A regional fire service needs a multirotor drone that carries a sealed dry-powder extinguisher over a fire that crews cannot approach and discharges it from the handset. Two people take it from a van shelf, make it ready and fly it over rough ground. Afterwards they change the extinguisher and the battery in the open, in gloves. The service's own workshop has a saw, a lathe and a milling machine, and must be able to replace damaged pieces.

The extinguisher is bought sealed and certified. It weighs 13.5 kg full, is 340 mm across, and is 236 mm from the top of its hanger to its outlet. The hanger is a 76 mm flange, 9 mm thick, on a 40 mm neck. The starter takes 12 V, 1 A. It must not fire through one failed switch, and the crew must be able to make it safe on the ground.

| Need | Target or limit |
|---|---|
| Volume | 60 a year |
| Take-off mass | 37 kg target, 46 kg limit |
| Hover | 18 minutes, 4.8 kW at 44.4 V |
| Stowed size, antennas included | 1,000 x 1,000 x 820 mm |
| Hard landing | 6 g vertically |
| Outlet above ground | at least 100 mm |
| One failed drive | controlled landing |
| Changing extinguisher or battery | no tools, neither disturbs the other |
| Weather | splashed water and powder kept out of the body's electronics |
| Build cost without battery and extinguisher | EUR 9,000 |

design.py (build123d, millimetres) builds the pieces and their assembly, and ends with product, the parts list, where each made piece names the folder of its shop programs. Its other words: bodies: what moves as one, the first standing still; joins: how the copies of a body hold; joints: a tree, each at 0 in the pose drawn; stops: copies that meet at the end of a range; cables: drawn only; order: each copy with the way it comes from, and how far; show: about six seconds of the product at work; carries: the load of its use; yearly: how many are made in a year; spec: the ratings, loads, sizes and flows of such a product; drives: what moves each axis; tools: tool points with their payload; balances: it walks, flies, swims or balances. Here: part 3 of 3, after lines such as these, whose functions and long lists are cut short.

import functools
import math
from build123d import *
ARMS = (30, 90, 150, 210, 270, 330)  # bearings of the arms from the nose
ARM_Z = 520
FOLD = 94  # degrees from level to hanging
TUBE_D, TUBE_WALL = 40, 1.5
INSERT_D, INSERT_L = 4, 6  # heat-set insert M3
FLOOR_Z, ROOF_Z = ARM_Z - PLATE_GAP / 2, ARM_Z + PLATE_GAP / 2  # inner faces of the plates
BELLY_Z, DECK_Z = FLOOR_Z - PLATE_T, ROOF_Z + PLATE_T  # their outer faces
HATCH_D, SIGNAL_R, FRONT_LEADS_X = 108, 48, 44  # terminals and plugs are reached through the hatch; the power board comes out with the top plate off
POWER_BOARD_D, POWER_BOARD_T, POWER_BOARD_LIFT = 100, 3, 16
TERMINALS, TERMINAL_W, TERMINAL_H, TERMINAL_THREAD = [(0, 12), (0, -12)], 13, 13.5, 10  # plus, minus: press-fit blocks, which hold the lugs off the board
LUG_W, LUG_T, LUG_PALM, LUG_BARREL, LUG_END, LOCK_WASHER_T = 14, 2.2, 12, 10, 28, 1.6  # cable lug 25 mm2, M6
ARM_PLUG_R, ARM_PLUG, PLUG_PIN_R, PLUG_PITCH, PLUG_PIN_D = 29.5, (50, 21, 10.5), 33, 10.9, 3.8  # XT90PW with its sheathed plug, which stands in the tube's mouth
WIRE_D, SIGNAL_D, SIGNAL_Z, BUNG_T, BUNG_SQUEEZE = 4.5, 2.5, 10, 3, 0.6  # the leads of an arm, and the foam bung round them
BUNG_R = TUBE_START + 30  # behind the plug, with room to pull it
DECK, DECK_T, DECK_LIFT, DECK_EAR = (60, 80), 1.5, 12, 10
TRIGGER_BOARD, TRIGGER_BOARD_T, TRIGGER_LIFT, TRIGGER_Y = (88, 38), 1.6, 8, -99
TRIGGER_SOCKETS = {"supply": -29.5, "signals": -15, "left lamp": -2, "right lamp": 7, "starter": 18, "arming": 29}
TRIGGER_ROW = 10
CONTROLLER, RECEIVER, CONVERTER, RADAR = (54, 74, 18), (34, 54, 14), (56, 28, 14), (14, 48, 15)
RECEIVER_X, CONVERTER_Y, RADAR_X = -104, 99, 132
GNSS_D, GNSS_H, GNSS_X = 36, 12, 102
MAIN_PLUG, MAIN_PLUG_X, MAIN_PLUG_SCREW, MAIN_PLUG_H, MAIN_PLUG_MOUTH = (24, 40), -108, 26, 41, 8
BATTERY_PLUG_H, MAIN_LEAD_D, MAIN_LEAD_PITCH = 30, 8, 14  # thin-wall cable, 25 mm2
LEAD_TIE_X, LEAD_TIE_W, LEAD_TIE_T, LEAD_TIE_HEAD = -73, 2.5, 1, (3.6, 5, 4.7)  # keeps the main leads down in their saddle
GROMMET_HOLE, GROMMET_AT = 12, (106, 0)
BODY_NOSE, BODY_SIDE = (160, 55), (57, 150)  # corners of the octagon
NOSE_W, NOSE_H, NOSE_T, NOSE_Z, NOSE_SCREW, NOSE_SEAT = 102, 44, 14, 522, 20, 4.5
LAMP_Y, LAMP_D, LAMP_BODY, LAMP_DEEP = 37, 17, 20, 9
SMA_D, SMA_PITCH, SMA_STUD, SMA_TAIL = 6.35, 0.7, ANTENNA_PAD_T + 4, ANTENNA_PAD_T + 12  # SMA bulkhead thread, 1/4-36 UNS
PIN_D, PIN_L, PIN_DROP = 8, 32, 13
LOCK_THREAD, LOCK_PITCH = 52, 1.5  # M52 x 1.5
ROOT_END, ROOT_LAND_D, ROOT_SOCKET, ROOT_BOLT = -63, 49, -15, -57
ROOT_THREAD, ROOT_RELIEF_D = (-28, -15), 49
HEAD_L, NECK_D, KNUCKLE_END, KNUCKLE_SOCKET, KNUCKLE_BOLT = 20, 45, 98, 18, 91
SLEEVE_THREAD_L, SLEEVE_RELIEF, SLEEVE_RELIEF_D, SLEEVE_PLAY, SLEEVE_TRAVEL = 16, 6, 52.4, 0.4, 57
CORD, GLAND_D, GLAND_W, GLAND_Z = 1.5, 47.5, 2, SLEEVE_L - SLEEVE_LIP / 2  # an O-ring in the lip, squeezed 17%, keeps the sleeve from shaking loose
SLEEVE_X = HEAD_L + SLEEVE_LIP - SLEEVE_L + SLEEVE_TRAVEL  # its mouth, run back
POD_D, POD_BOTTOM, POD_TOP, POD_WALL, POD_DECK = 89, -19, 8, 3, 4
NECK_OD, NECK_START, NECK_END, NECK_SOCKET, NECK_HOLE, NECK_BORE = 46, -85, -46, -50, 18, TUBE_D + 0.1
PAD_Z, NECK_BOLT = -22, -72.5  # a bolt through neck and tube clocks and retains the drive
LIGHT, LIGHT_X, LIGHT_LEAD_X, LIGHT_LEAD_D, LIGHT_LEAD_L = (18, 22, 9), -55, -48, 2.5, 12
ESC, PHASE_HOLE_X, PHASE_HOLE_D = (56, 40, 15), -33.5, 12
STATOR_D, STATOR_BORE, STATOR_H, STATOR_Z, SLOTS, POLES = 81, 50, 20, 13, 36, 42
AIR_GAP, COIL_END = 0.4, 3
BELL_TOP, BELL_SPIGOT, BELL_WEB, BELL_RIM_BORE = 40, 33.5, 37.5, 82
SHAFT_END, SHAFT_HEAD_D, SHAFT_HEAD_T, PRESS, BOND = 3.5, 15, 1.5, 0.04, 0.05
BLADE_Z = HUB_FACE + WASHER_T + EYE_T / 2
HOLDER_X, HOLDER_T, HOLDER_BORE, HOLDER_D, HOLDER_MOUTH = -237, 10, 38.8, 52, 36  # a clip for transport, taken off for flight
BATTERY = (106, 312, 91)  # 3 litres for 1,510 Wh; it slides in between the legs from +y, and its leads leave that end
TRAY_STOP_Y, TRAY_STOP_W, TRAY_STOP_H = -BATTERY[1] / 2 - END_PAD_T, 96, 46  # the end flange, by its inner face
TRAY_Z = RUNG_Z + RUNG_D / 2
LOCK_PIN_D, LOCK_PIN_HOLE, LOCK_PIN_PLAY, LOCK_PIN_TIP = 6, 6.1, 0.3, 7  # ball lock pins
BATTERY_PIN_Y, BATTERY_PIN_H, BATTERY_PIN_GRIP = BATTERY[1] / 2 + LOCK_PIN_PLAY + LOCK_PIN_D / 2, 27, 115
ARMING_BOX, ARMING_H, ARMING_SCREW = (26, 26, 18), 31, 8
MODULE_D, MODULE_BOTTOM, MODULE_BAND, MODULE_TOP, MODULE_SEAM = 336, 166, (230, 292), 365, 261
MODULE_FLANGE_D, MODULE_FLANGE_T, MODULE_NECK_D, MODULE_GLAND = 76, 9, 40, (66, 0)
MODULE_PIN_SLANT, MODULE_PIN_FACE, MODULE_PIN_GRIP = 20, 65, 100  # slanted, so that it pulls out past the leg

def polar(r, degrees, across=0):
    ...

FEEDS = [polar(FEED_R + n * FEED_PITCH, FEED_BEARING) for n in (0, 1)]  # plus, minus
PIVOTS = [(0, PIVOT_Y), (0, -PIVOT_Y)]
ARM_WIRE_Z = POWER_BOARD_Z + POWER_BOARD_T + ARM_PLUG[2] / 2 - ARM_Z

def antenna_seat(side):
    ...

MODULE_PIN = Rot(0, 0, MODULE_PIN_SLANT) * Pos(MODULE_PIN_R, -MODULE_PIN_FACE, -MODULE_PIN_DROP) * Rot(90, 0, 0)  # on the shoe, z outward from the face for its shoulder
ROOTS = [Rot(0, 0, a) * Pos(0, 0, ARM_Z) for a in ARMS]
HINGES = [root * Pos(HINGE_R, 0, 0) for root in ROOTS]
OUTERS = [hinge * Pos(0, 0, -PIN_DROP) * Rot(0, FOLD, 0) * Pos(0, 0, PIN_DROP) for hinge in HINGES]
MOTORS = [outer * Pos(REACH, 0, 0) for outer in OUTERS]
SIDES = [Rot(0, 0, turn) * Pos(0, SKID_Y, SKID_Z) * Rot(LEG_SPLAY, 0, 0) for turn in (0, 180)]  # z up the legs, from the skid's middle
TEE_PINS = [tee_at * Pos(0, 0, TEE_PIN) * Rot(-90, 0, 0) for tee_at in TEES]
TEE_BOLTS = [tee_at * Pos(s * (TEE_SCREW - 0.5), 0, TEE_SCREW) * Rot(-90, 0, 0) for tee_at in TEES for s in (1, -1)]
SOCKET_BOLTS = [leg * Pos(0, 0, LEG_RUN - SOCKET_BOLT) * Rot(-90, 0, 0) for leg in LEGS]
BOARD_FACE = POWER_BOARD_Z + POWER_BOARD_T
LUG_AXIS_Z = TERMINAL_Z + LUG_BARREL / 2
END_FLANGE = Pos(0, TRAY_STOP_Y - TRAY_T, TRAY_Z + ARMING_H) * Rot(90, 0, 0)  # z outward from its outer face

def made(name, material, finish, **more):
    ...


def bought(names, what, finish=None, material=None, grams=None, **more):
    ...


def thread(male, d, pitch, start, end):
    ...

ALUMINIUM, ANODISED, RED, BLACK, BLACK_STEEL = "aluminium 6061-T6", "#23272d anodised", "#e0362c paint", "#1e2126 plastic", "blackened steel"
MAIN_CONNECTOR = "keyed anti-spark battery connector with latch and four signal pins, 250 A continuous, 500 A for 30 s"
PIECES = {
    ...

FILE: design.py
    **made("Inner tube", ALUMINIUM, ANODISED), **made("Outer tube", ALUMINIUM, ANODISED),
    **made("Hinge root", ALUMINIUM, ANODISED, threads=[thread(True, LOCK_THREAD, LOCK_PITCH, (ROOT_THREAD[1], 0, 0), (ROOT_THREAD[0], 0, 0))]),
    **made("Hinge knuckle", ALUMINIUM, ANODISED),
    **made("Lock sleeve", ALUMINIUM, ANODISED, threads=[thread(False, LOCK_THREAD, LOCK_PITCH, (0, 0, 0), (0, 0, SLEEVE_THREAD_L))]),
    **made("Sleeve stop", "PA12", BLACK), **made("Blade holder", "rubber EPDM", "black rubber"),
    **made("Motor housing", ALUMINIUM, ANODISED), **made("Housing cover", ALUMINIUM, ANODISED),
    **made("Stator carrier", ALUMINIUM, "aluminium"), **made("Bearing spacer", ALUMINIUM, "aluminium"),
    **made("Rotor shaft", "stainless steel 303", "stainless steel"), **made("Bell cap", ALUMINIUM, ANODISED), **made("Flux ring", "mild steel S235", "#23272d paint"),
    **made("Propeller hub", ALUMINIUM, ANODISED), **made("Hub plate", ALUMINIUM, ANODISED),
    **made("Leg socket", ALUMINIUM, ANODISED), **made("Leg", ALUMINIUM, ANODISED), **made("Upper rung", ALUMINIUM, ANODISED),
    **made("Lower rung", ALUMINIUM, ANODISED), **made("Cross brace", ALUMINIUM, ANODISED), **made("Skid", ALUMINIUM, ANODISED),
    **made("Skid tee", "PA12", BLACK), **made("Rung tee", "PA12", BLACK),
    **made("Module carrier", "aluminium 5052-H32", ANODISED), **made("Battery pad", "rubber EPDM", "black rubber"),
    **made("End pad", "rubber EPDM", "black rubber"), **made("Module shoe", ALUMINIUM, ANODISED),
    **made("Terminal guard", "PA12", BLACK), **made("Lead saddle", "PA12", BLACK), **made("Tube bung", "foam", "black foam"),

    # screws in tapped metal are set with medium threadlocker; the pivot screws to 3.5 N m
    **bought("Socket screw", "ISO4762 M4x60"), **bought("Plate screw, Locating screw", "ISO4762 M4x8"), **bought("Knuckle bolt", "ISO4762 M4x55", BLACK_STEEL),
    **bought("Root bolt, Neck bolt", "ISO4762 M4x50", BLACK_STEEL), **bought("Tee cross bolt", "ISO4762 M3x30", BLACK_STEEL),
    **bought("Leg bolt", "ISO4762 M4x30", BLACK_STEEL), **bought("Hub screw", "ISO4762 M4x35", BLACK_STEEL), **bought("Clamp screw", "ISO4762 M4x25"),
    **bought("Carrier bolt", "ISO7380 M4x20"), **bought("Shoe screw", "ISO7380 M4x12"), **bought("Rung screw", "ISO7380 M5x30", BLACK_STEEL),
    **bought("Pinch screw", "ISO4762 M4x16"), **bought("Motor screw", "ISO4762 M4x10"), **bought("Tee screw", "ISO4762 M3x16", BLACK_STEEL),
    **bought("Terminal screw", "ISO4762 M6x12"), **bought("Nose screw", "ISO7380 M3x10"),
    **bought("Shell screw, Canopy screw, Cover screw, Arming box screw, Power board screw, Lead saddle screw", "ISO7380 M3x8"),
    **bought("Main plug screw, Deck screw, Trigger board screw", "ISO7380 M3x6"),
    **bought("Carrier nut", "ISO10511 M4"), **bought("Root nut, Knuckle nut, Neck nut, Leg nut", "ISO10511 M4", BLACK_STEEL),
    **bought("Tee nut, Tee cross nut", "ISO10511 M3", BLACK_STEEL),
    **bought("Terminal washer", "spring lock washer M6, DIN 7980, square section, 6.1 x 9.9 x 1.6", "zinc steel", "zinc steel", 0.49),
    **bought("Shell insert, Canopy insert, Nose insert, Lead saddle insert", f"INSERT M3x{INSERT_L}"),
    **bought("Power board standoff", f"STANDOFF M3x{POWER_BOARD_LIFT}"), **bought("Deck standoff", f"STANDOFF M3x{DECK_LIFT}"),
    **bought("Trigger board standoff", f"STANDOFF M3x{TRIGGER_LIFT}"),
    **bought("Hinge pin", "hardened dowel pin 8 h6 x 32, steel, similar to DIN 6325", "ground steel", "hardened steel, 60 HRC", 12.6),
    **bought("Blade washer", "NYLON M8"), **bought("Sleeve O-ring", f"ORING {NECK_D}x{CORD}"), **bought("Collar O-ring", f"ORING {TUBE_D}x{CORD}"),
    **bought("Blade shim", "shim ring 8 x 14 x 0.2, steel, DIN 988", "steel", "steel strip, cold rolled", 0.16),
    **bought("Rotor shim", "shim ring 12 x 18 x 0.1, steel, DIN 988", "steel", "steel strip, cold rolled", 0.11),
    **bought("Wave washer", "wave spring washer 8 x 14 x 0.15, for 8 mm shaft, 25 N", "bright steel", "spring steel", 0.12, flexible=True),
    **bought("Bearing outer ring, Bearing inner ring", "BEARING 6901"),
    **bought("Frame spacer", "aluminium round spacer M4 x 50, plain, outside 8", "aluminium", "aluminium", 4.8),
    **bought("Hinge bush", "flanged composite bush 8 x 10 x 7.5, flange 15", "tin-plated steel", "mild steel strip with sintered bronze and PTFE lining", 2.3),
    **bought("Circlip", "shaft circlip DIN 471 12 x 1, groove 11.5 x 1.1", "blackened spring steel", "spring steel", 0.5),
    **bought("Pivot screw", "shoulder screw 8 x 20, M6, ISO 7379, 12.9", "steel", "alloy steel 12.9", 15, threads=[thread(True, 6, 1, (0, 0, -2.6), (0, 0, -11))]),
    **{f"Blade {hand}": {"bought": f"folding propeller blade 30 x 10.5 inch, {hand}, steel-bushed 8 mm eye, sold in balanced pairs matched to 0.1 g",
                         "finish": "#30363e plastic", "material": "carbon-filled PA6", "grams": 66} for hand in ("CCW", "CW")},
    **bought("Module pin", f"ball lock pin {LOCK_PIN_D} x {MODULE_PIN_GRIP}, ring handle, stainless, 16 kN double shear", "stainless steel", "stainless steel", 29),
    **bought("Battery pin", f"ball lock pin {LOCK_PIN_D} x {BATTERY_PIN_GRIP}, ring handle, stainless, 16 kN double shear", "stainless steel", "stainless steel", 33),
    **bought("Belly seal", "polyurethane sealant, a 2.5 mm bead", "black rubber", "polyurethane", 6),
    **bought("Belly grommet", "rubber grommet for a 12 mm hole, 12 x 8, 2 mm panel", "black rubber", "rubber", 1, flexible=True),
    **bought("Hatch trim", "rubber edge trim for 2 mm sheet, 340 long", "black rubber", "rubber", 6),
    **bought("Neck grommet", "rubber grommet sleeve 18 x 14 x 6", "black rubber", "rubber", 0.7),
    **bought("Skid cap", "tube end cap over tube dia. 20", "black rubber", "rubber", 3),
    **bought("Stator", "frameless brushless outrunner motor 8120, 100 KV, 36 slots, 42 poles, 50 V 80 A", "copper", "electrical steel and copper", 400),
    **bought("Magnet ring", "frameless brushless outrunner motor 8120, 100 KV, 36 slots, 42 poles, 50 V 80 A", "nickel", "NdFeB", 68),
    **bought("Speed controller", "potted brushless speed controller 12S 80 A", BLACK, "electronics", 75),
    **bought("Position light", "LED position light 5 V 1 W, self-adhesive", "white plastic", "PC", 4),
    **bought("Lamp", "LED lamp 12 V 3 W", "white plastic", "aluminium and PC", 8), **bought("Camera", "HD camera 5 V 2 W, 19 mm", BLACK, "electronics", 12),
    **bought("Antenna", "rod antenna 2.4 GHz with sealed SMA bulkhead", BLACK, "TPE", 18, threads=[thread(True, SMA_D, SMA_PITCH, (0, 0, 0), (0, 0, -SMA_STUD))]),
    **bought("Antenna nut", "SMA bulkhead nut 1/4-36", "brass", "brass", 0.5, threads=[thread(False, SMA_D, SMA_PITCH, (0, 0, 0), (0, 0, 2))]),
    **bought("Flight controller", "flight controller 5 V 3 W with two inertial units, CAN and three relay outputs", "#4a4f57 plastic", "electronics", 90),
    **bought("Power module", "power module 12S to 12 V 5 A and 5 V 5 A, fused", "#4a4f57 plastic", "electronics", 45),
    **bought("Receiver", "control and video radio 5 V 5 W, with camera port", "#4a4f57 plastic", "electronics", 50),
    **bought("Satellite receiver", "RTK satellite receiver with compass 5 V 1 W", "white plastic", "electronics", 30),
    **bought("Radar", "obstacle radar 24 GHz 5 V 2 W", BLACK, "electronics", 25),
    **bought("Arm plug", "XT90 right-angle board socket with keyed plug, 90 A", "yellow plastic", "PA6 and brass", 19),
    **bought("Board terminal", "press-fit power terminal 13 x 13, 25 pins, M6, 340 A, 500 A for 30 s", "tin", "brass", 18,
             threads=[thread(False, 6, 1, (0, 0, TERMINAL_H), (0, 0, TERMINAL_H - TERMINAL_THREAD))]),
    **bought("Cable lug", "tubular cable lug 25 mm2, M6, with insulated barrel", "tin", "copper", 11),
    **bought("Lead tie", "cable tie 2.5 x 100, nylon, 80 N", BLACK, "PA66", 0.3, flexible=True),
    **bought("Battery plug", MAIN_CONNECTOR, BLACK, "PA6 and copper", 50),
    **bought("Main plug", MAIN_CONNECTOR, BLACK, "PA6 and copper", 70,
             threads=[thread(False, 3, 0.5, (0, s * MAIN_PLUG_SCREW, 0), (0, s * MAIN_PLUG_SCREW, 5)) for s in (1, -1)]),
    **bought("Arming box", "arming socket with pull plug, 12 V 5 A", "#56657a plastic", "PA6", 20,
             threads=[thread(False, 3, 0.5, (s * ARMING_SCREW, 0, 0), (s * ARMING_SCREW, 0, 7)) for s in (1, -1)]),
    **bought("Battery", "lithium battery pack 12S 44.4 V 34 Ah 25 C with 400 A fuse, protection board, thermistor and CAN gauge", BLACK, "lithium cells", 6500),
    **bought("Battery strap", "hook-and-loop strap 25 mm", "black fabric", "fabric", 15, flexible=True),
    **bought("Blade strap", "hook-and-loop strap 15 mm", "black fabric", "fabric", 4, flexible=True),
    **bought("Powder module", "sealed powder extinguisher module, 9 kg ABC, electric start 12 V 1 A", "#ea2f22 paint", "steel", 13500),
}

EACH = range(1, len(ARMS) + 1)


def copies(name, count, k=1):
    """The names of the k-th lot of count copies."""
    return [f"{name}-{(k - 1) * count + n}" for n in range(1, count + 1)]


def ones(names, k):
    return [f"{name}-{k}" for name in names.split(", ")]


def blade(k, n):
    return f"Blade {'CCW' if k % 2 else 'CW'}-{(k - 1) // 2 * 2 + n}"


def at(frame, *point):
    return [round(v, 3) for v in (frame * Pos(*point)).position]


def way(frame, *direction):
    return [round(v, 6) for v in (frame * Pos(*direction)).position - frame.position]


def put(names, frame, direction, travel):
    return {"put": [names] if isinstance(names, str) else names, "from": way(frame, *direction), "travel": travel}


def group(name, first, *steps):
    return {"group": name, "steps": [{"put": [first] if isinstance(first, str) else first}, *steps]}


WORLD = Location()
X, Y, Z, BACK, RIGHT, BELOW = (1, 0, 0), (0, 1, 0), (0, 0, 1), (-1, 0, 0), (0, -1, 0), (0, 0, -1)

TAKEN_OFF = 150
BODIES = {"frame": ["Bottom plate-1"]}
JOINTS, STOPS, DRIVES = [], [], []
JOINS = [
    *[[name, "Bottom plate-1", "press"] for name in copies("Power board standoff", 4)],
    *[[name, "Top plate-1", "press"] for name in copies("Deck standoff", 4) + copies("Trigger board standoff", 4)],
    *[[name, "Body shell-1", "press"] for name in copies("Shell insert", 8) + copies("Canopy insert", 8) + copies("Nose insert", 2)],  # knurled and set hot
    *[[name, "Body shell-1", "glue"] for name in copies("Arm collar", 6) + ["Canopy seal-1", "Belly seal-1"]], ["Belly seal-1", "Bottom plate-1", "glue"],
    *[[name, "Power board-1", "solder"] for name in copies("Arm plug", 6) + copies("Board terminal", 2)],  # the terminals' pins are pressed in
    ["Terminal guard-1", "Power board-1", "glue"], ["End pad-1", "Module carrier-1", "glue"],
    ["Module pin-1", "Module shoe-1", "snap"], ["Battery pin-1", "Module carrier-1", "snap"],
    ["Hatch trim-1", "Top plate-1", "glue"],
    *[[name, "Lead saddle-1", "press"] for name in copies("Lead saddle insert", 2)], ["Lead tie-1", "Lead saddle-1", "tie"],
    ["Flight controller-1", "Controller deck-1", "glue"], ["Battery pad-1", "Module carrier-1", "glue"],  # adhesive foam pads, which peel off
    *[[name, "Top plate-1", "glue"] for name in ones("Power module, Receiver, Satellite receiver, Radar", 1)],  # adhesive foam pads
    *[[name, held, "tie"] for name in copies("Battery strap", 2) for held in ("Battery-1", "Module carrier-1")],  # closed by hook and loop
]

for k in (1, 2):
    JOINS += [[name, f"Skid-{k}", "press"] for name in copies("Skid cap", 2, k)]
    JOINS += [[f"Rung tee-{4 + k}", tube_name, "clamp"] for tube_name in (f"Lower rung-{k}", "Cross brace-1")]
    for n in (2 * k - 1, 2 * k):
        JOINS += [[f"Skid tee-{n}", tube_name, "clamp"] for tube_name in (f"Skid-{k}", f"Leg-{n}")]
        JOINS += [[f"Rung tee-{n}", tube_name, "clamp"] for tube_name in (f"Lower rung-{k}", f"Leg-{n}")]
for k, hinge, outer, motor in zip(EACH, HINGES, OUTERS, MOTORS):
    BODIES[f"arm {k}"] = [
        *ones("Outer tube, Hinge knuckle, Sleeve stop, Knuckle bolt, Knuckle nut, Motor housing, Neck bolt, Neck nut, Neck grommet, Housing cover, Speed controller, Position light, Stator carrier, Stator, Bearing spacer", k),
        *copies("Hinge bush", 2, k), *copies("Pinch screw", 2, k), *copies("Cover screw", 4, k), *copies("Motor screw", 4, k), *copies("Bearing outer ring", 2, k)]
    BODIES[f"sleeve {k}"], BODIES[f"holder {k}"], BODIES[f"strap {k}"] = ones("Lock sleeve, Sleeve O-ring", k), [f"Blade holder-{k}"], [f"Blade strap-{k}"]
    BODIES[f"rotor {k}"] = [
        *ones("Bell cap, Flux ring, Magnet ring, Rotor shaft, Rotor shim, Circlip, Propeller hub, Hub plate", k), *copies("Bearing inner ring", 2, k),
        *copies("Hub screw", 4, k), *copies("Pivot screw", 2, k), *copies("Blade washer", 2, k), *copies("Blade shim", 2, k), *copies("Wave washer", 2, k)]
    JOINS += [
        *[[name, f"Inner tube-{k}", "clamp"] for name in copies("Clamp saddle", 2, k) + copies("Clamp cap", 2, k)],
        [*ones("Inner tube, Hinge root", k), "glue"], [*ones("Outer tube, Hinge knuckle", k), "glue"],  # epoxy, and a cross bolt
        [*ones("Hinge pin, Hinge root", k), "press"], *[[name, f"Hinge knuckle-{k}", "press"] for name in copies("Hinge bush", 2, k)],
        [*ones("Motor housing, Outer tube", k), "clamp"], [*ones("Speed controller, Housing cover", k), "glue"], [*ones("Position light, Motor housing", k), "glue"],
        [*ones("Stator, Stator carrier", k), "glue"], *[[name, f"Stator carrier-{k}", "press"] for name in copies("Bearing outer ring", 2, k)],
        *[[name, f"Rotor shaft-{k}", "press"] for name in copies("Bearing inner ring", 2, k)],  # a light j5 fit, drawn at size
        [*ones("Rotor shaft, Bell cap", k), "press"], [*ones("Flux ring, Bell cap", k), "glue"], [*ones("Magnet ring, Flux ring", k), "glue"],
        [*ones("Circlip, Rotor shaft", k), "snap"], [*ones("Neck grommet, Motor housing", k), "glue"], [*ones("Tube bung, Inner tube", k), "glue"]]
    raised = {f"fold {k}": FOLD}
    unstrapped = {**raised, f"strap {k}": TAKEN_OFF}
    spread = {**unstrapped, f"blade {k}a": 90, f"blade {k}b": 90}
    JOINTS += [
        {"name": f"fold {k}", "type": "hinge", "on": "frame", "moves": f"arm {k}", "at": at(hinge, 0, 0, -PIN_DROP), "axis": way(hinge, *RIGHT), "range": [0, FOLD],
         "holds_by": ones("Lock sleeve, Hinge root", k)},  # when raised; folded, the arm hangs against its stop
        {"name": f"lock {k}", "type": "turn-slide", "on": f"arm {k}", "moves": f"sleeve {k}", "at": at(outer, SLEEVE_X, 0, 0), "axis": way(outer, *BACK),
         "range": [0, SLEEVE_TRAVEL], "after": raised, "holds_by": ones("Sleeve O-ring, Hinge knuckle", k)},  # over the last 16 mm the thread ties slide to turn
        {"name": f"rotor {k}", "type": "hinge", "on": f"arm {k}", "moves": f"rotor {k}", "at": at(motor, 0, 0, BELL_TOP), "axis": way(motor, *(Z if k % 2 else BELOW)),
         "after": {**spread, f"holder {k}": TAKEN_OFF}},
        {"name": f"strap {k}", "type": "slide", "on": f"arm {k}", "moves": f"strap {k}", "at": at(motor, HOLDER_X, 0, BLADE_Z), "axis": way(motor, *BACK),
         "range": [0, TAKEN_OFF], "loose": True},  # slipped off over the blades' tips
        {"name": f"holder {k}", "type": "slide", "on": f"arm {k}", "moves": f"holder {k}", "at": at(motor, HOLDER_X, 0, 0), "axis": way(motor, *Z),
         "range": [0, TAKEN_OFF], "after": spread, "loose": True}]  # pulled off the tube once the blades are out
    STOPS += [{"joint": f"fold {k}", "at": end, "between": ones("Hinge knuckle, Hinge root", k)} for end in (0, FOLD)]
    for n, (letter, pivot, axis) in enumerate(zip("ab", PIVOTS, (BELOW, Z)), 1):
        name = f"blade {k}{letter}"
        BODIES[name] = [blade(k, n)]
        JOINTS.append({"name": name, "type": "hinge", "on": f"rotor {k}", "moves": name, "at": at(motor, *pivot, BLADE_Z), "axis": way(motor, *axis), "range": [0, 180],
                       "after": unstrapped, "holds_by": [f"Wave washer-{2 * k - 2 + n}", blade(k, n)]})
        STOPS += [{"joint": name, "at": end, "between": [blade(k, n), f"Propeller hub-{k}"]} for end in (0, 180)]
    DRIVES.append({"joint": f"rotor {k}", "by": ones("Stator, Magnet ring", k), "rated": 3, "peak": 6, "speed": 26400})  # 0.095 N m/A; 4,400 rpm


def arm_steps(k):
    motor, outer, hinge = MOTORS[k - 1], OUTERS[k - 1], HINGES[k - 1]
    lower, upper = ([f"Bearing outer ring-{n}", f"Bearing inner ring-{n}"] for n in (2 * k - 1, 2 * k))
    return [
        group(f"bell {k}", f"Bell cap-{k}", put(f"Rotor shaft-{k}", motor, Z, 50), put(f"Flux ring-{k}", motor, BELOW, 40)),  # balanced to G 6.3 with its magnets, by putty under the cap
        group(f"motor {k}", f"Stator carrier-{k}", put(upper, motor, BELOW, 35),
              put(ones("Stator, Magnet ring", k), motor, Z, 35),  # the magnets are bonded into the bell first, and go on with it
              put(f"@bell {k}", motor, Z, 45),  # a hollow anvil in the open bore backs the upper bearing's inner ring
              put(f"Bearing spacer-{k}", motor, BELOW, 30),
              put(lower, motor, BELOW, 15),  # pressed on both rings; the carrier is held by its four threads, and the shaft's head is backed
              put(f"Rotor shim-{k}", motor, BELOW, 10), put(f"Circlip-{k}", motor, BELOW, 10)),
        group(f"lock {k}", f"Lock sleeve-{k}", put(f"Sleeve O-ring-{k}", outer, X, 10)),
        group(f"cover {k}", f"Housing cover-{k}", put(f"Speed controller-{k}", motor, Z, 20)),
        group(f"drive {k}", f"Motor housing-{k}", put(f"Neck grommet-{k}", motor, BACK, 50), put(f"@motor {k}", motor, Z, 30), put(copies("Motor screw", 4, k), motor, BELOW, 40),
              put(f"@cover {k}", motor, BELOW, 25), put(copies("Cover screw", 4, k), motor, BELOW, 15), put(f"Position light-{k}", motor, BELOW, 15)),
        group(f"propeller {k}", f"Propeller hub-{k}", put(copies("Blade washer", 2, k), motor, Z, 15), put([blade(k, 1), blade(k, 2)], motor, Z, 25),
              put(copies("Blade shim", 2, k), motor, Z, 10), put(copies("Wave washer", 2, k), motor, Z, 10), put(f"Hub plate-{k}", motor, Z, 15),
              put(copies("Pivot screw", 2, k), motor, Z, 35)),
        group(f"inner arm {k}", f"Hinge root-{k}", put(f"Inner tube-{k}", hinge, BACK, 55), put(f"Root bolt-{k}", hinge, Y, 65), put(f"Root nut-{k}", hinge, RIGHT, 15),
              put(f"Tube bung-{k}", hinge, BACK, 40)),
        group(f"whole arm {k}", f"Hinge knuckle-{k}", put(f"Hinge bush-{2 * k - 1}", outer, Y, 25), put(f"Hinge bush-{2 * k}", outer, RIGHT, 25),
              put(f"@lock {k}", outer, X, 75), put(f"Sleeve stop-{k}", outer, X, 20), put(f"Outer tube-{k}", outer, X, 90),
              put(f"Knuckle bolt-{k}", outer, Y, 65), put(f"Knuckle nut-{k}", outer, RIGHT, 15), put(f"Blade holder-{k}", outer, X, 200),
              put(f"@drive {k}", outer, X, 45), put(f"Neck bolt-{k}", motor, Z, 55), put(f"Neck nut-{k}", motor, BELOW, 15), put(copies("Pinch screw", 2, k), motor, Z, 35),
              {"put": [f"@propeller {k}"], "path": [way(motor, 0, 0, SHAFT_HEAD_T + 0.2), way(motor, 130, 0, 0), way(motor, 0, 0, 40)]},
              put(copies("Hub screw", 4, k), motor, Z, 45), {"put": [f"Blade strap-{k}"], "in_place": "tied"},
              put(f"@inner arm {k}", hinge, (-1, 0, 1), 30), put(f"Hinge pin-{k}", hinge, Y, 45))]


def tee_steps(first, last):
    bolts = [(n, TEE_BOLTS[n - 1]) for n in range(2 * first - 1, 2 * last + 1)]
    pins = [(n, TEE_PINS[n - 1]) for n in range(first, last + 1)]
    return [*[step for n, bolt in pins for step in (put(f"Tee cross bolt-{n}", bolt, Z, 35), put(f"Tee cross nut-{n}", bolt, BELOW, 12))],
            *[step for n, bolt in bolts for step in (put(f"Tee screw-{n}", bolt, Z, 25), put(f"Tee nut-{n}", bolt, BELOW, 15))]]


def ladder_steps(k):
    side, front, rear = SIDES[k - 1], 2 * k - 1, 2 * k
    return [
        group(f"rung {k}", f"Lower rung-{k}", put(f"Rung tee-{4 + k}", side, X, 85), put(f"Rung tee-{front}", side, X, 30), put(f"Rung tee-{rear}", side, BACK, 30)),
        group(f"skid {k}", f"Skid-{k}", put(f"Skid tee-{front}", side, X, 225), put(f"Skid tee-{rear}", side, BACK, 225),
              put(f"Skid cap-{front}", side, X, 15), put(f"Skid cap-{rear}", side, BACK, 15)),
        group(f"legs {k}", f"Upper rung-{k}", put(f"Leg-{front}", side, X, 20), put(f"Leg-{rear}", side, BACK, 20),
              put(f"Rung screw-{front}", side, X, 35), put(f"Rung screw-{rear}", side, BACK, 35)),
        group(f"ladder {k}", f"@legs {k}", put(f"@rung {k}", side, BELOW, 115), put(f"@skid {k}", side, BELOW, 30), put(copies("Leg socket", 2, k), side, Z, 40),
              *[step for n in (front, rear) for step in (put(f"Leg bolt-{n}", SOCKET_BOLTS[n - 1], Z, 35), put(f"Leg nut-{n}", SOCKET_BOLTS[n - 1], BELOW, 12))],
              *tee_steps(front, rear), *tee_steps(4 + front, 4 + rear))]


ORDER = [
    *[step for k in EACH for step in arm_steps(k)],
    *[step for k in (1, 2) for step in ladder_steps(k)],
    group("carrier", "Module carrier-1", put("Arming box-1", WORLD, RIGHT, 20), put(copies("Arming box screw", 2), WORLD, Y, 25), put("End pad-1", WORLD, Y, 15)),
    group("landing gear", "@ladder 1", put("Cross brace-1", WORLD, RIGHT, 30), put("@ladder 2", WORLD, RIGHT, 30), *tee_steps(9, 10),
          {"put": ["@carrier"], "path": [[0, 0, 25], [0, -360, 0]]}, put(copies("Carrier bolt", 4), WORLD, Z, 30), put(copies("Carrier nut", 4), WORLD, BELOW, 15),
          put("Module shoe-1", WORLD, BELOW, 20), put(copies("Shoe screw", 4), WORLD, Z, 45), put("Battery pad-1", WORLD, Y, 310),
          # in service, module and battery slide in the same ways, last and without tools, with the arms raised
          put("Powder module-1", WORLD, X, 450), put("Module pin-1", MODULE_PIN, Z, 120),
          put("Battery-1", WORLD, Y, 340), put("Battery pin-1", WORLD, X, 130), {"put": copies("Battery strap", 2), "in_place": "tied"}),
    group("power board", "Power board-1", put(copies("Arm plug", 6), WORLD, Z, 15), put(copies("Board terminal", 2), WORLD, Z, 15), put("Terminal guard-1", WORLD, Z, 20)),
    group("nose", "Nose panel-1", put(copies("Lamp", 2) + ["Camera-1"], WORLD, BACK, 20)),
    group("lead saddle", "Lead saddle-1", put(copies("Lead saddle insert", 2), WORLD, BELOW, 15)),
    *[group(f"collar {k}", f"Arm collar-{k}", put(f"Collar O-ring-{k}", ROOTS[k - 1], X, 10)) for k in EACH],
    group("shell", "Body shell-1", put(copies("Shell insert", 8), WORLD, BELOW, 20), put(copies("Canopy insert", 8), WORLD, Z, 12),
          *[put(f"@collar {k}", ROOTS[k - 1], X, 25) for k in EACH], put(copies("Nose insert", 2), WORLD, X, 10),
          put("@nose", WORLD, X, 20), put(copies("Nose screw", 2), WORLD, X, 25), put("Canopy seal-1", WORLD, Z, 10)),
    group("roof", "Top plate-1", put(copies("Deck standoff", 4) + copies("Trigger board standoff", 4), WORLD, BELOW, 15),
          {"put": ["Hatch trim-1"], "in_place": "wound"}),  # a strip, pushed onto the edge all the way round
    group("canopy", "Canopy-1", *[step for n, s in ((1, 1), (2, -1)) for step in (put(f"Antenna-{n}", antenna_seat(s), Z, 20), put(f"Antenna nut-{n}", antenna_seat(s), BELOW, 15))]),
    {"put": ["Bottom plate-1"]}, put(copies("Power board standoff", 4), WORLD, BELOW, 20), put("Belly grommet-1", WORLD, Z, 10),
    put(["Main plug-1", "Battery plug-1"], WORLD, Z, 45), put(copies("Main plug screw", 2), WORLD, BELOW, 12),
    put("@lead saddle", WORLD, Z, 45), put(copies("Lead saddle screw", 2), WORLD, BELOW, 15),
    put(copies("Clamp saddle", 12), WORLD, Z, 30), put(copies("Plate screw", 24), WORLD, BELOW, 15),
    put("@power board", WORLD, Z, 25), put(copies("Power board screw", 4), WORLD, Z, 15),
    put(copies("Cable lug", 2), WORLD, Z, 15), put(copies("Terminal washer", 2), WORLD, Z, 10), put(copies("Terminal screw", 2), WORLD, Z, 20),
    {"put": ["Lead tie-1"], "in_place": "tied"},
    put("@shell", WORLD, Z, 60), put(copies("Shell screw", 8), WORLD, BELOW, 20), {"put": ["Belly seal-1"], "in_place": "poured"},
    *[put(f"@whole arm {k}", ROOTS[k - 1], X, 115) for k in EACH],
    put(copies("Clamp cap", 12), WORLD, Z, 45), put(copies("Locating screw", 12), WORLD, Z, 20), put(copies("Clamp screw", 24), WORLD, Z, 50),
    put(copies("Frame spacer", 8), WORLD, Z, 70), put("@roof", WORLD, Z, 20), put(copies("Plate screw", 24, 2), WORLD, Z, 20),
    put("@landing gear", WORLD, BELOW, 500), put(copies("Socket screw", 8), WORLD, Z, 75),
    put("Controller deck-1", WORLD, Z, 15), put(copies("Deck screw", 4), WORLD, Z, 15), put("Flight controller-1", WORLD, Z, 15),
    put("Trigger board-1", WORLD, Z, 15), put(copies("Trigger board screw", 4), WORLD, Z, 15),
    put(ones("Power module, Receiver, Satellite receiver, Radar", 1), WORLD, Z, 30),
    put("@canopy", WORLD, Z, 45), put(copies("Canopy screw", 8), WORLD, Z, 20)]


def cable(d, finish, *stations):
    """Each station: body, frame, point, direction."""
    return {"d": d, "finish": f"{finish} rubber", "through": [[body, at(frame, *point), way(frame, *Vector(heading).normalized())] for body, frame, point, heading in stations]}


def lead(d, finish, *stations):
    return cable(d, finish, *[("frame", WORLD, *station) for station in stations])


def twisted(k, side):
    """One wire of an arm's supply: from its plug through the bung, and round its mate in the inner tube, so that their fields cancel at the compass."""
    root, (start, pitch, turns), r = ROOTS[k - 1], TWIST, (WIRE_D + 0.5) / 2
    stations = [("frame", root, (x, side * PLUG_PITCH / 2, ARM_WIRE_Z), X) for x in (ARM_PLUG_R + ARM_PLUG[0], BUNG_R + BUNG_T)]
    return stations + [("frame", root, (start + pitch * n / 4, *polar(side * r, 90 * n)), (pitch / math.tau, *polar(side * r, 90 * n + 90))) for n in range(4 * turns + 1)]


def arm_run(k, y, high, aside, low):
    """Over the open hinge, down the outer tube, and past the neck's bolt to the speed controller."""
    hinge, outer, motor, arm = HINGES[k - 1], OUTERS[k - 1], MOTORS[k - 1], f"arm {k}"
    return [("frame", hinge, (ROOT_BOLT, y, high), X), ("frame", hinge, (-1, y, high), X), (arm, outer, (1, y, high), X), (arm, outer, (KNUCKLE_BOLT + 10, y, high), X),
            (arm, motor, (NECK_BOLT, aside, low), X), (arm, motor, (NECK_SOCKET, y, low), X), (arm, motor, (-ESC[0] / 2, y, low), X)]


# Rails:
#   44.4 V (50.4 V full), 108 A in hover, 380 A for seconds: battery (400 A fuse) - main connector (250 A, 500 A for 30 s; pulled to isolate)
#     - two 25 mm2 leads - raised terminals - power board
#     - each arm plug (90 A) - a twisted pair of 4 mm2 wires - speed controller (80 A) - three 4 mm2 phase leads - stator; 18 A a rotor in hover, 63 A at peak torque
#     - 5 A fuse on the power board - power module
#   12 V, 5 A: power module - trigger board - lamps, and through its 3 A fuse, the arming plug and two switches in series the module's starter (1 A)
#   5 V, 5 A: power module - flight controller - satellite receiver, radar, radio - camera (2.6 A in all); each speed controller feeds its position light
#   Each lead to a lamp, light, sensor, radio, board or the starter is one cable with all its cores; those to the antennas are coaxial.
# Signals: the flight controller sends each speed controller its throttle (disarming stops all six). Its three relay outputs (lamps, arm, fire) go to the
#   trigger board, whose outputs are otherwise off; supply, lamps, starter and arming loop each have a kind of plug of their own. Rotors have no brakes or encoders.
#   The battery's gauge reports volts, current, charge and temperature by CAN, through the main connector's signal pins: the controller warns and turns home
# on them, lands while four rotors can still carry the aircraft, and corrects the compass for the current.
CONTROLLER_Z, BOARD_TOP, WIRE_Z = ROOF_Z + DECK_LIFT + DECK_T + 9, ROOF_Z + TRIGGER_LIFT + TRIGGER_BOARD_T, DECK_Z + 8
TWIST = (120, 60, 3)  # from the centre, pitch, turns
BATTERY_LEAD_Z, BATTERY_END = FLOOR_Z - MAIN_PLUG_MOUTH - BATTERY_PLUG_H + 10, BATTERY[1] / 2
CABLES = []
for k, bearing, root, motor in zip(EACH, ARMS, ROOTS, MOTORS):
    arm, socket_r = f"arm {k}", CONTROLLER[1] / 2 if bearing % 90 == 0 else CONTROLLER[0] / 2 / math.cos(math.radians(30))
    CABLES += [cable(WIRE_D, colour, *twisted(k, s), *arm_run(k, 3 * s, 5.5, 5 * s, -10)) for colour, s in (("black", 1), ("red", -1))]
    CABLES.append(cable(SIGNAL_D, "blue", ("frame", root, (socket_r, 0, CONTROLLER_Z - ARM_Z), X), ("frame", root, (SIGNAL_R, 0, 33), BELOW),
                        ("frame", root, (SIGNAL_R, 0, 23), BELOW), ("frame", root, (SIGNAL_R + 13, 0, SIGNAL_Z), X), *arm_run(k, 0, SIGNAL_Z, 4, -5.6)))
    CABLES += [cable(4, "black", (arm, motor, (-ESC[0] / 2 + 1 + x, y, POD_BOTTOM + ESC[2]), (-1, 0, 1)), (arm, motor, (PHASE_HOLE_X + x, y, POD_TOP - POD_DECK), Z),
                     (arm, motor, (PHASE_HOLE_X + x, y, STATOR_Z - COIL_END), Z)) for x, y in (polar(2.6, a) for a in (0, 120, 240))]
    CABLES.append(cable(1.6, "white", (arm, motor, (LIGHT_LEAD_X, 0, PAD_Z), Z), (arm, motor, (LIGHT_LEAD_X, 0, -17), Z), (arm, motor, (-44, 0, -13), X), (arm, motor, (-ESC[0] / 2, 0, -13.5), X)))


def battery_lead(d, finish, aside, z):
    """From the pack's end, round the rear leg, to its half of the main connector."""
    start, end = -MAIN_PLUG[0] - aside, MAIN_PLUG_X + aside
    return lead(d, finish, ((start, BATTERY_END, z), Y), (((start + end) / 2, BATTERY_END + (start - end) / 2, z), BACK), ((end, BATTERY_END, z), RIGHT), ((end, MAIN_PLUG[1] / 2, z), RIGHT))


for colour, s, (x, y), (feed_x, feed_y) in zip(("red", "black"), (1, -1), TERMINALS, FEEDS):
    pair = s * MAIN_LEAD_PITCH / 2
    CABLES += [battery_lead(MAIN_LEAD_D, colour, pair, BATTERY_LEAD_Z),
               lead(MAIN_LEAD_D, colour, ((MAIN_PLUG_X + MAIN_PLUG[0] / 2, pair, LUG_AXIS_Z), X), ((LEAD_TIE_X, s * MAIN_LEAD_D / 2, LUG_AXIS_Z), X), ((x - LUG_END, y, LUG_AXIS_Z), X)),
               lead(2.5, colour, ((feed_x, feed_y, BOARD_FACE), Z), ((feed_x - 2, feed_y, DECK_Z - 5), Z), ((feed_x - 3, 44, DECK_Z + 5), Y), ((feed_x - 3, CONVERTER_Y - CONVERTER[1] / 2, DECK_Z + 5), Y))]
    CABLES.append(lead(2, "black", ((RECEIVER_X, s * RECEIVER[1] / 2, WIRE_Z), (0, s, 0)), ((-72, s * 62, WIRE_Z + 1), (1, s, 0)), ((-55, s * 79, WIRE_Z + 1), (0.6, s, 0.2)),
                       (at(antenna_seat(s), 0, 0, -SMA_TAIL), way(antenna_seat(s), *Z))))


def socket_of(name):
    return TRIGGER_SOCKETS[name], TRIGGER_Y + TRIGGER_ROW, BOARD_TOP


def down_the_front(n, name, x, y, z):
    """From the trigger board, down through the hatch and forward between the clamps."""
    return [(socket_of(name), Z), ((TRIGGER_SOCKETS[name] + 12, TRIGGER_Y + 22, BOARD_TOP + 14), (1, 1, 0)), ((FRONT_LEADS_X + 8 + 3 * n, -30, BOARD_TOP + 11), Y),
            ((FRONT_LEADS_X + x, y, DECK_Z), BELOW), ((FRONT_LEADS_X + 28, y, z), X)]


CABLES += [
    lead(3, "black", ((-7, CONVERTER_Y - CONVERTER[1] / 2, WIRE_Z + 2), RIGHT), ((-7, CONTROLLER[1] / 2, CONTROLLER_Z), RIGHT)),  # 5 V
    lead(3, "red", ((-CONVERTER[0] / 2, CONVERTER_Y - 6, WIRE_Z), BACK), ((-44, 70, WIRE_Z + 4), (-0.3, -1, 0)), ((-64, 0, WIRE_Z), RIGHT), ((-44, -62, WIRE_Z + 10), (0.5, -1, 0.2)),
         (socket_of("supply"), BELOW)),  # 12 V
    lead(2.5, "white", ((-8, -CONTROLLER[1] / 2, CONTROLLER_Z), RIGHT), ((-12, -76, CONTROLLER_Z + 2), RIGHT), (socket_of("signals"), BELOW)),
    lead(3, "black", ((-CONTROLLER[0] / 2, 0, CONTROLLER_Z), BACK), ((-66, 0, CONTROLLER_Z - 3), BACK), ((RECEIVER_X + RECEIVER[0] / 2, 0, WIRE_Z), BACK)),
    lead(2.5, "black", ((CONTROLLER[0] / 2, 5, CONTROLLER_Z), X), ((62, 8, CONTROLLER_Z - 3), X), ((GNSS_X - GNSS_D / 2, 2, DECK_Z + 5), X)),
    lead(2.5, "black", ((CONTROLLER[0] / 2, 9, CONTROLLER_Z), X), ((GNSS_X - 14, 21, WIRE_Z + 1), X), ((RADAR_X - RADAR[0] / 2, 21, WIRE_Z), X)),
    battery_lead(2.5, "white", 0, BATTERY_LEAD_Z + 9),  # the gauge's CAN pair, to the connector
    lead(2.5, "white", ((MAIN_PLUG_X + MAIN_PLUG[0] / 2, 0, FLOOR_Z + MAIN_PLUG_H - 2), X), ((-80, 0, ROOF_Z - 6), X), ((-56, 0, ROOF_Z - 6), X), ((-44, 0, DECK_Z + 4), Z),
         ((-CONTROLLER[0] / 2, 0, CONTROLLER_Z - 5), X)),  # and on to the controller
    lead(2.5, "black", ((RECEIVER_X + RECEIVER[0] / 2, -10, WIRE_Z), X), ((-52, -10, DECK_Z + 5), X), ((-15, -6, ROOF_Z - 3), X), ((FRONT_LEADS_X - 14, 0, ROOF_Z - 6), (1, 0, -0.4)),
         ((FRONT_LEADS_X + 26, 0, NOSE_Z), X), ((BODY_NOSE[0], 0, NOSE_Z), X)),  # radio to camera
    *[lead(2.5, "white", *down_the_front(1, name, 0, s * 4.5, NOSE_Z + 4), ((110, s * 14, NOSE_Z + 2), (1, s * 0.6, 0)), ((BODY_NOSE[0] - 8, s * LAMP_Y, NOSE_Z), X), ((BODY_NOSE[0], s * LAMP_Y, NOSE_Z), X))
      for s, name in ((1, "left lamp"), (-1, "right lamp"))],
    lead(3, "red", *down_the_front(2, "starter", 4, 1.7, FLOOR_Z + 21), ((GROMMET_AT[0], 1.7, FLOOR_Z + 3), BELOW), ((GROMMET_AT[0], 1.7, BELLY_Z - 6), BELOW),
         ((*MODULE_GLAND, TRAY_Z + 20), BELOW), ((*MODULE_GLAND, MODULE_TOP + 10), BELOW)),  # starter
    lead(3, "black", *down_the_front(3, "arming", 4, -1.7, FLOOR_Z + 21), ((GROMMET_AT[0], -1.7, FLOOR_Z + 3), BELOW), ((GROMMET_AT[0], -1.7, BELLY_Z - 6), BELOW),
         ((90, -120, TRAY_Z + ARMING_H + 10), RIGHT), ((55, TRAY_STOP_Y - 13, TRAY_Z + ARMING_H), BACK), (at(END_FLANGE, ARMING_BOX[0] / 2, 0, ARMING_BOX[2] / 2), BACK)),  # arming loop
]


def every(joint, value, letters=("",)):
    return {joint.format(f"{k}{letter}"): value for k in EACH for letter in letters}


SCREWED = ROOT_THREAD[1] - (SLEEVE_X - SLEEVE_TRAVEL)  # of the lock sleeve's travel

product = {
    "name": "Six-rotor powder firefighting drone",
    "yearly": 60,
    "pieces": PIECES,
    "bodies": BODIES,
    "joins": JOINS,
    "joints": JOINTS,
    "stops": STOPS,
    "drives": DRIVES,
    "tools": [{"on": "Module carrier-1", "at": [0, 0, TRAY_Z], "payload_kg": 13.5}],
    "carries": [{"on": ["Module shoe-1"], "newtons": 800}, {"on": ["Battery pad-1"], "newtons": 380}],  # module and battery in a landing of 6 g
    "balances": True,  # it flies
    "cables": CABLES,
    "order": ORDER,
    "show": [
        {"move": every("fold {}", FOLD), "seconds": 1.3},
        {"move": {**every("lock {}.slide", SLEEVE_TRAVEL - SCREWED), **every("strap {}", TAKEN_OFF)}, "seconds": 0.6},
        {"move": {**every("lock {}.slide", SLEEVE_TRAVEL), **every("lock {}.turn", 360 * SCREWED / LOCK_PITCH), **every("blade {}", 90, "ab")}, "seconds": 1.2},
        {"move": every("holder {}", TAKEN_OFF), "seconds": 0.5},
        {"light": True, "seconds": 0.3},
        {"move": every("rotor {}", 2160), "seconds": 2.8, "steady": True}],
    "spec": {"grams": 37000, "volts": 44.4, "watts": 4800, "run_hours": 0.3},
}
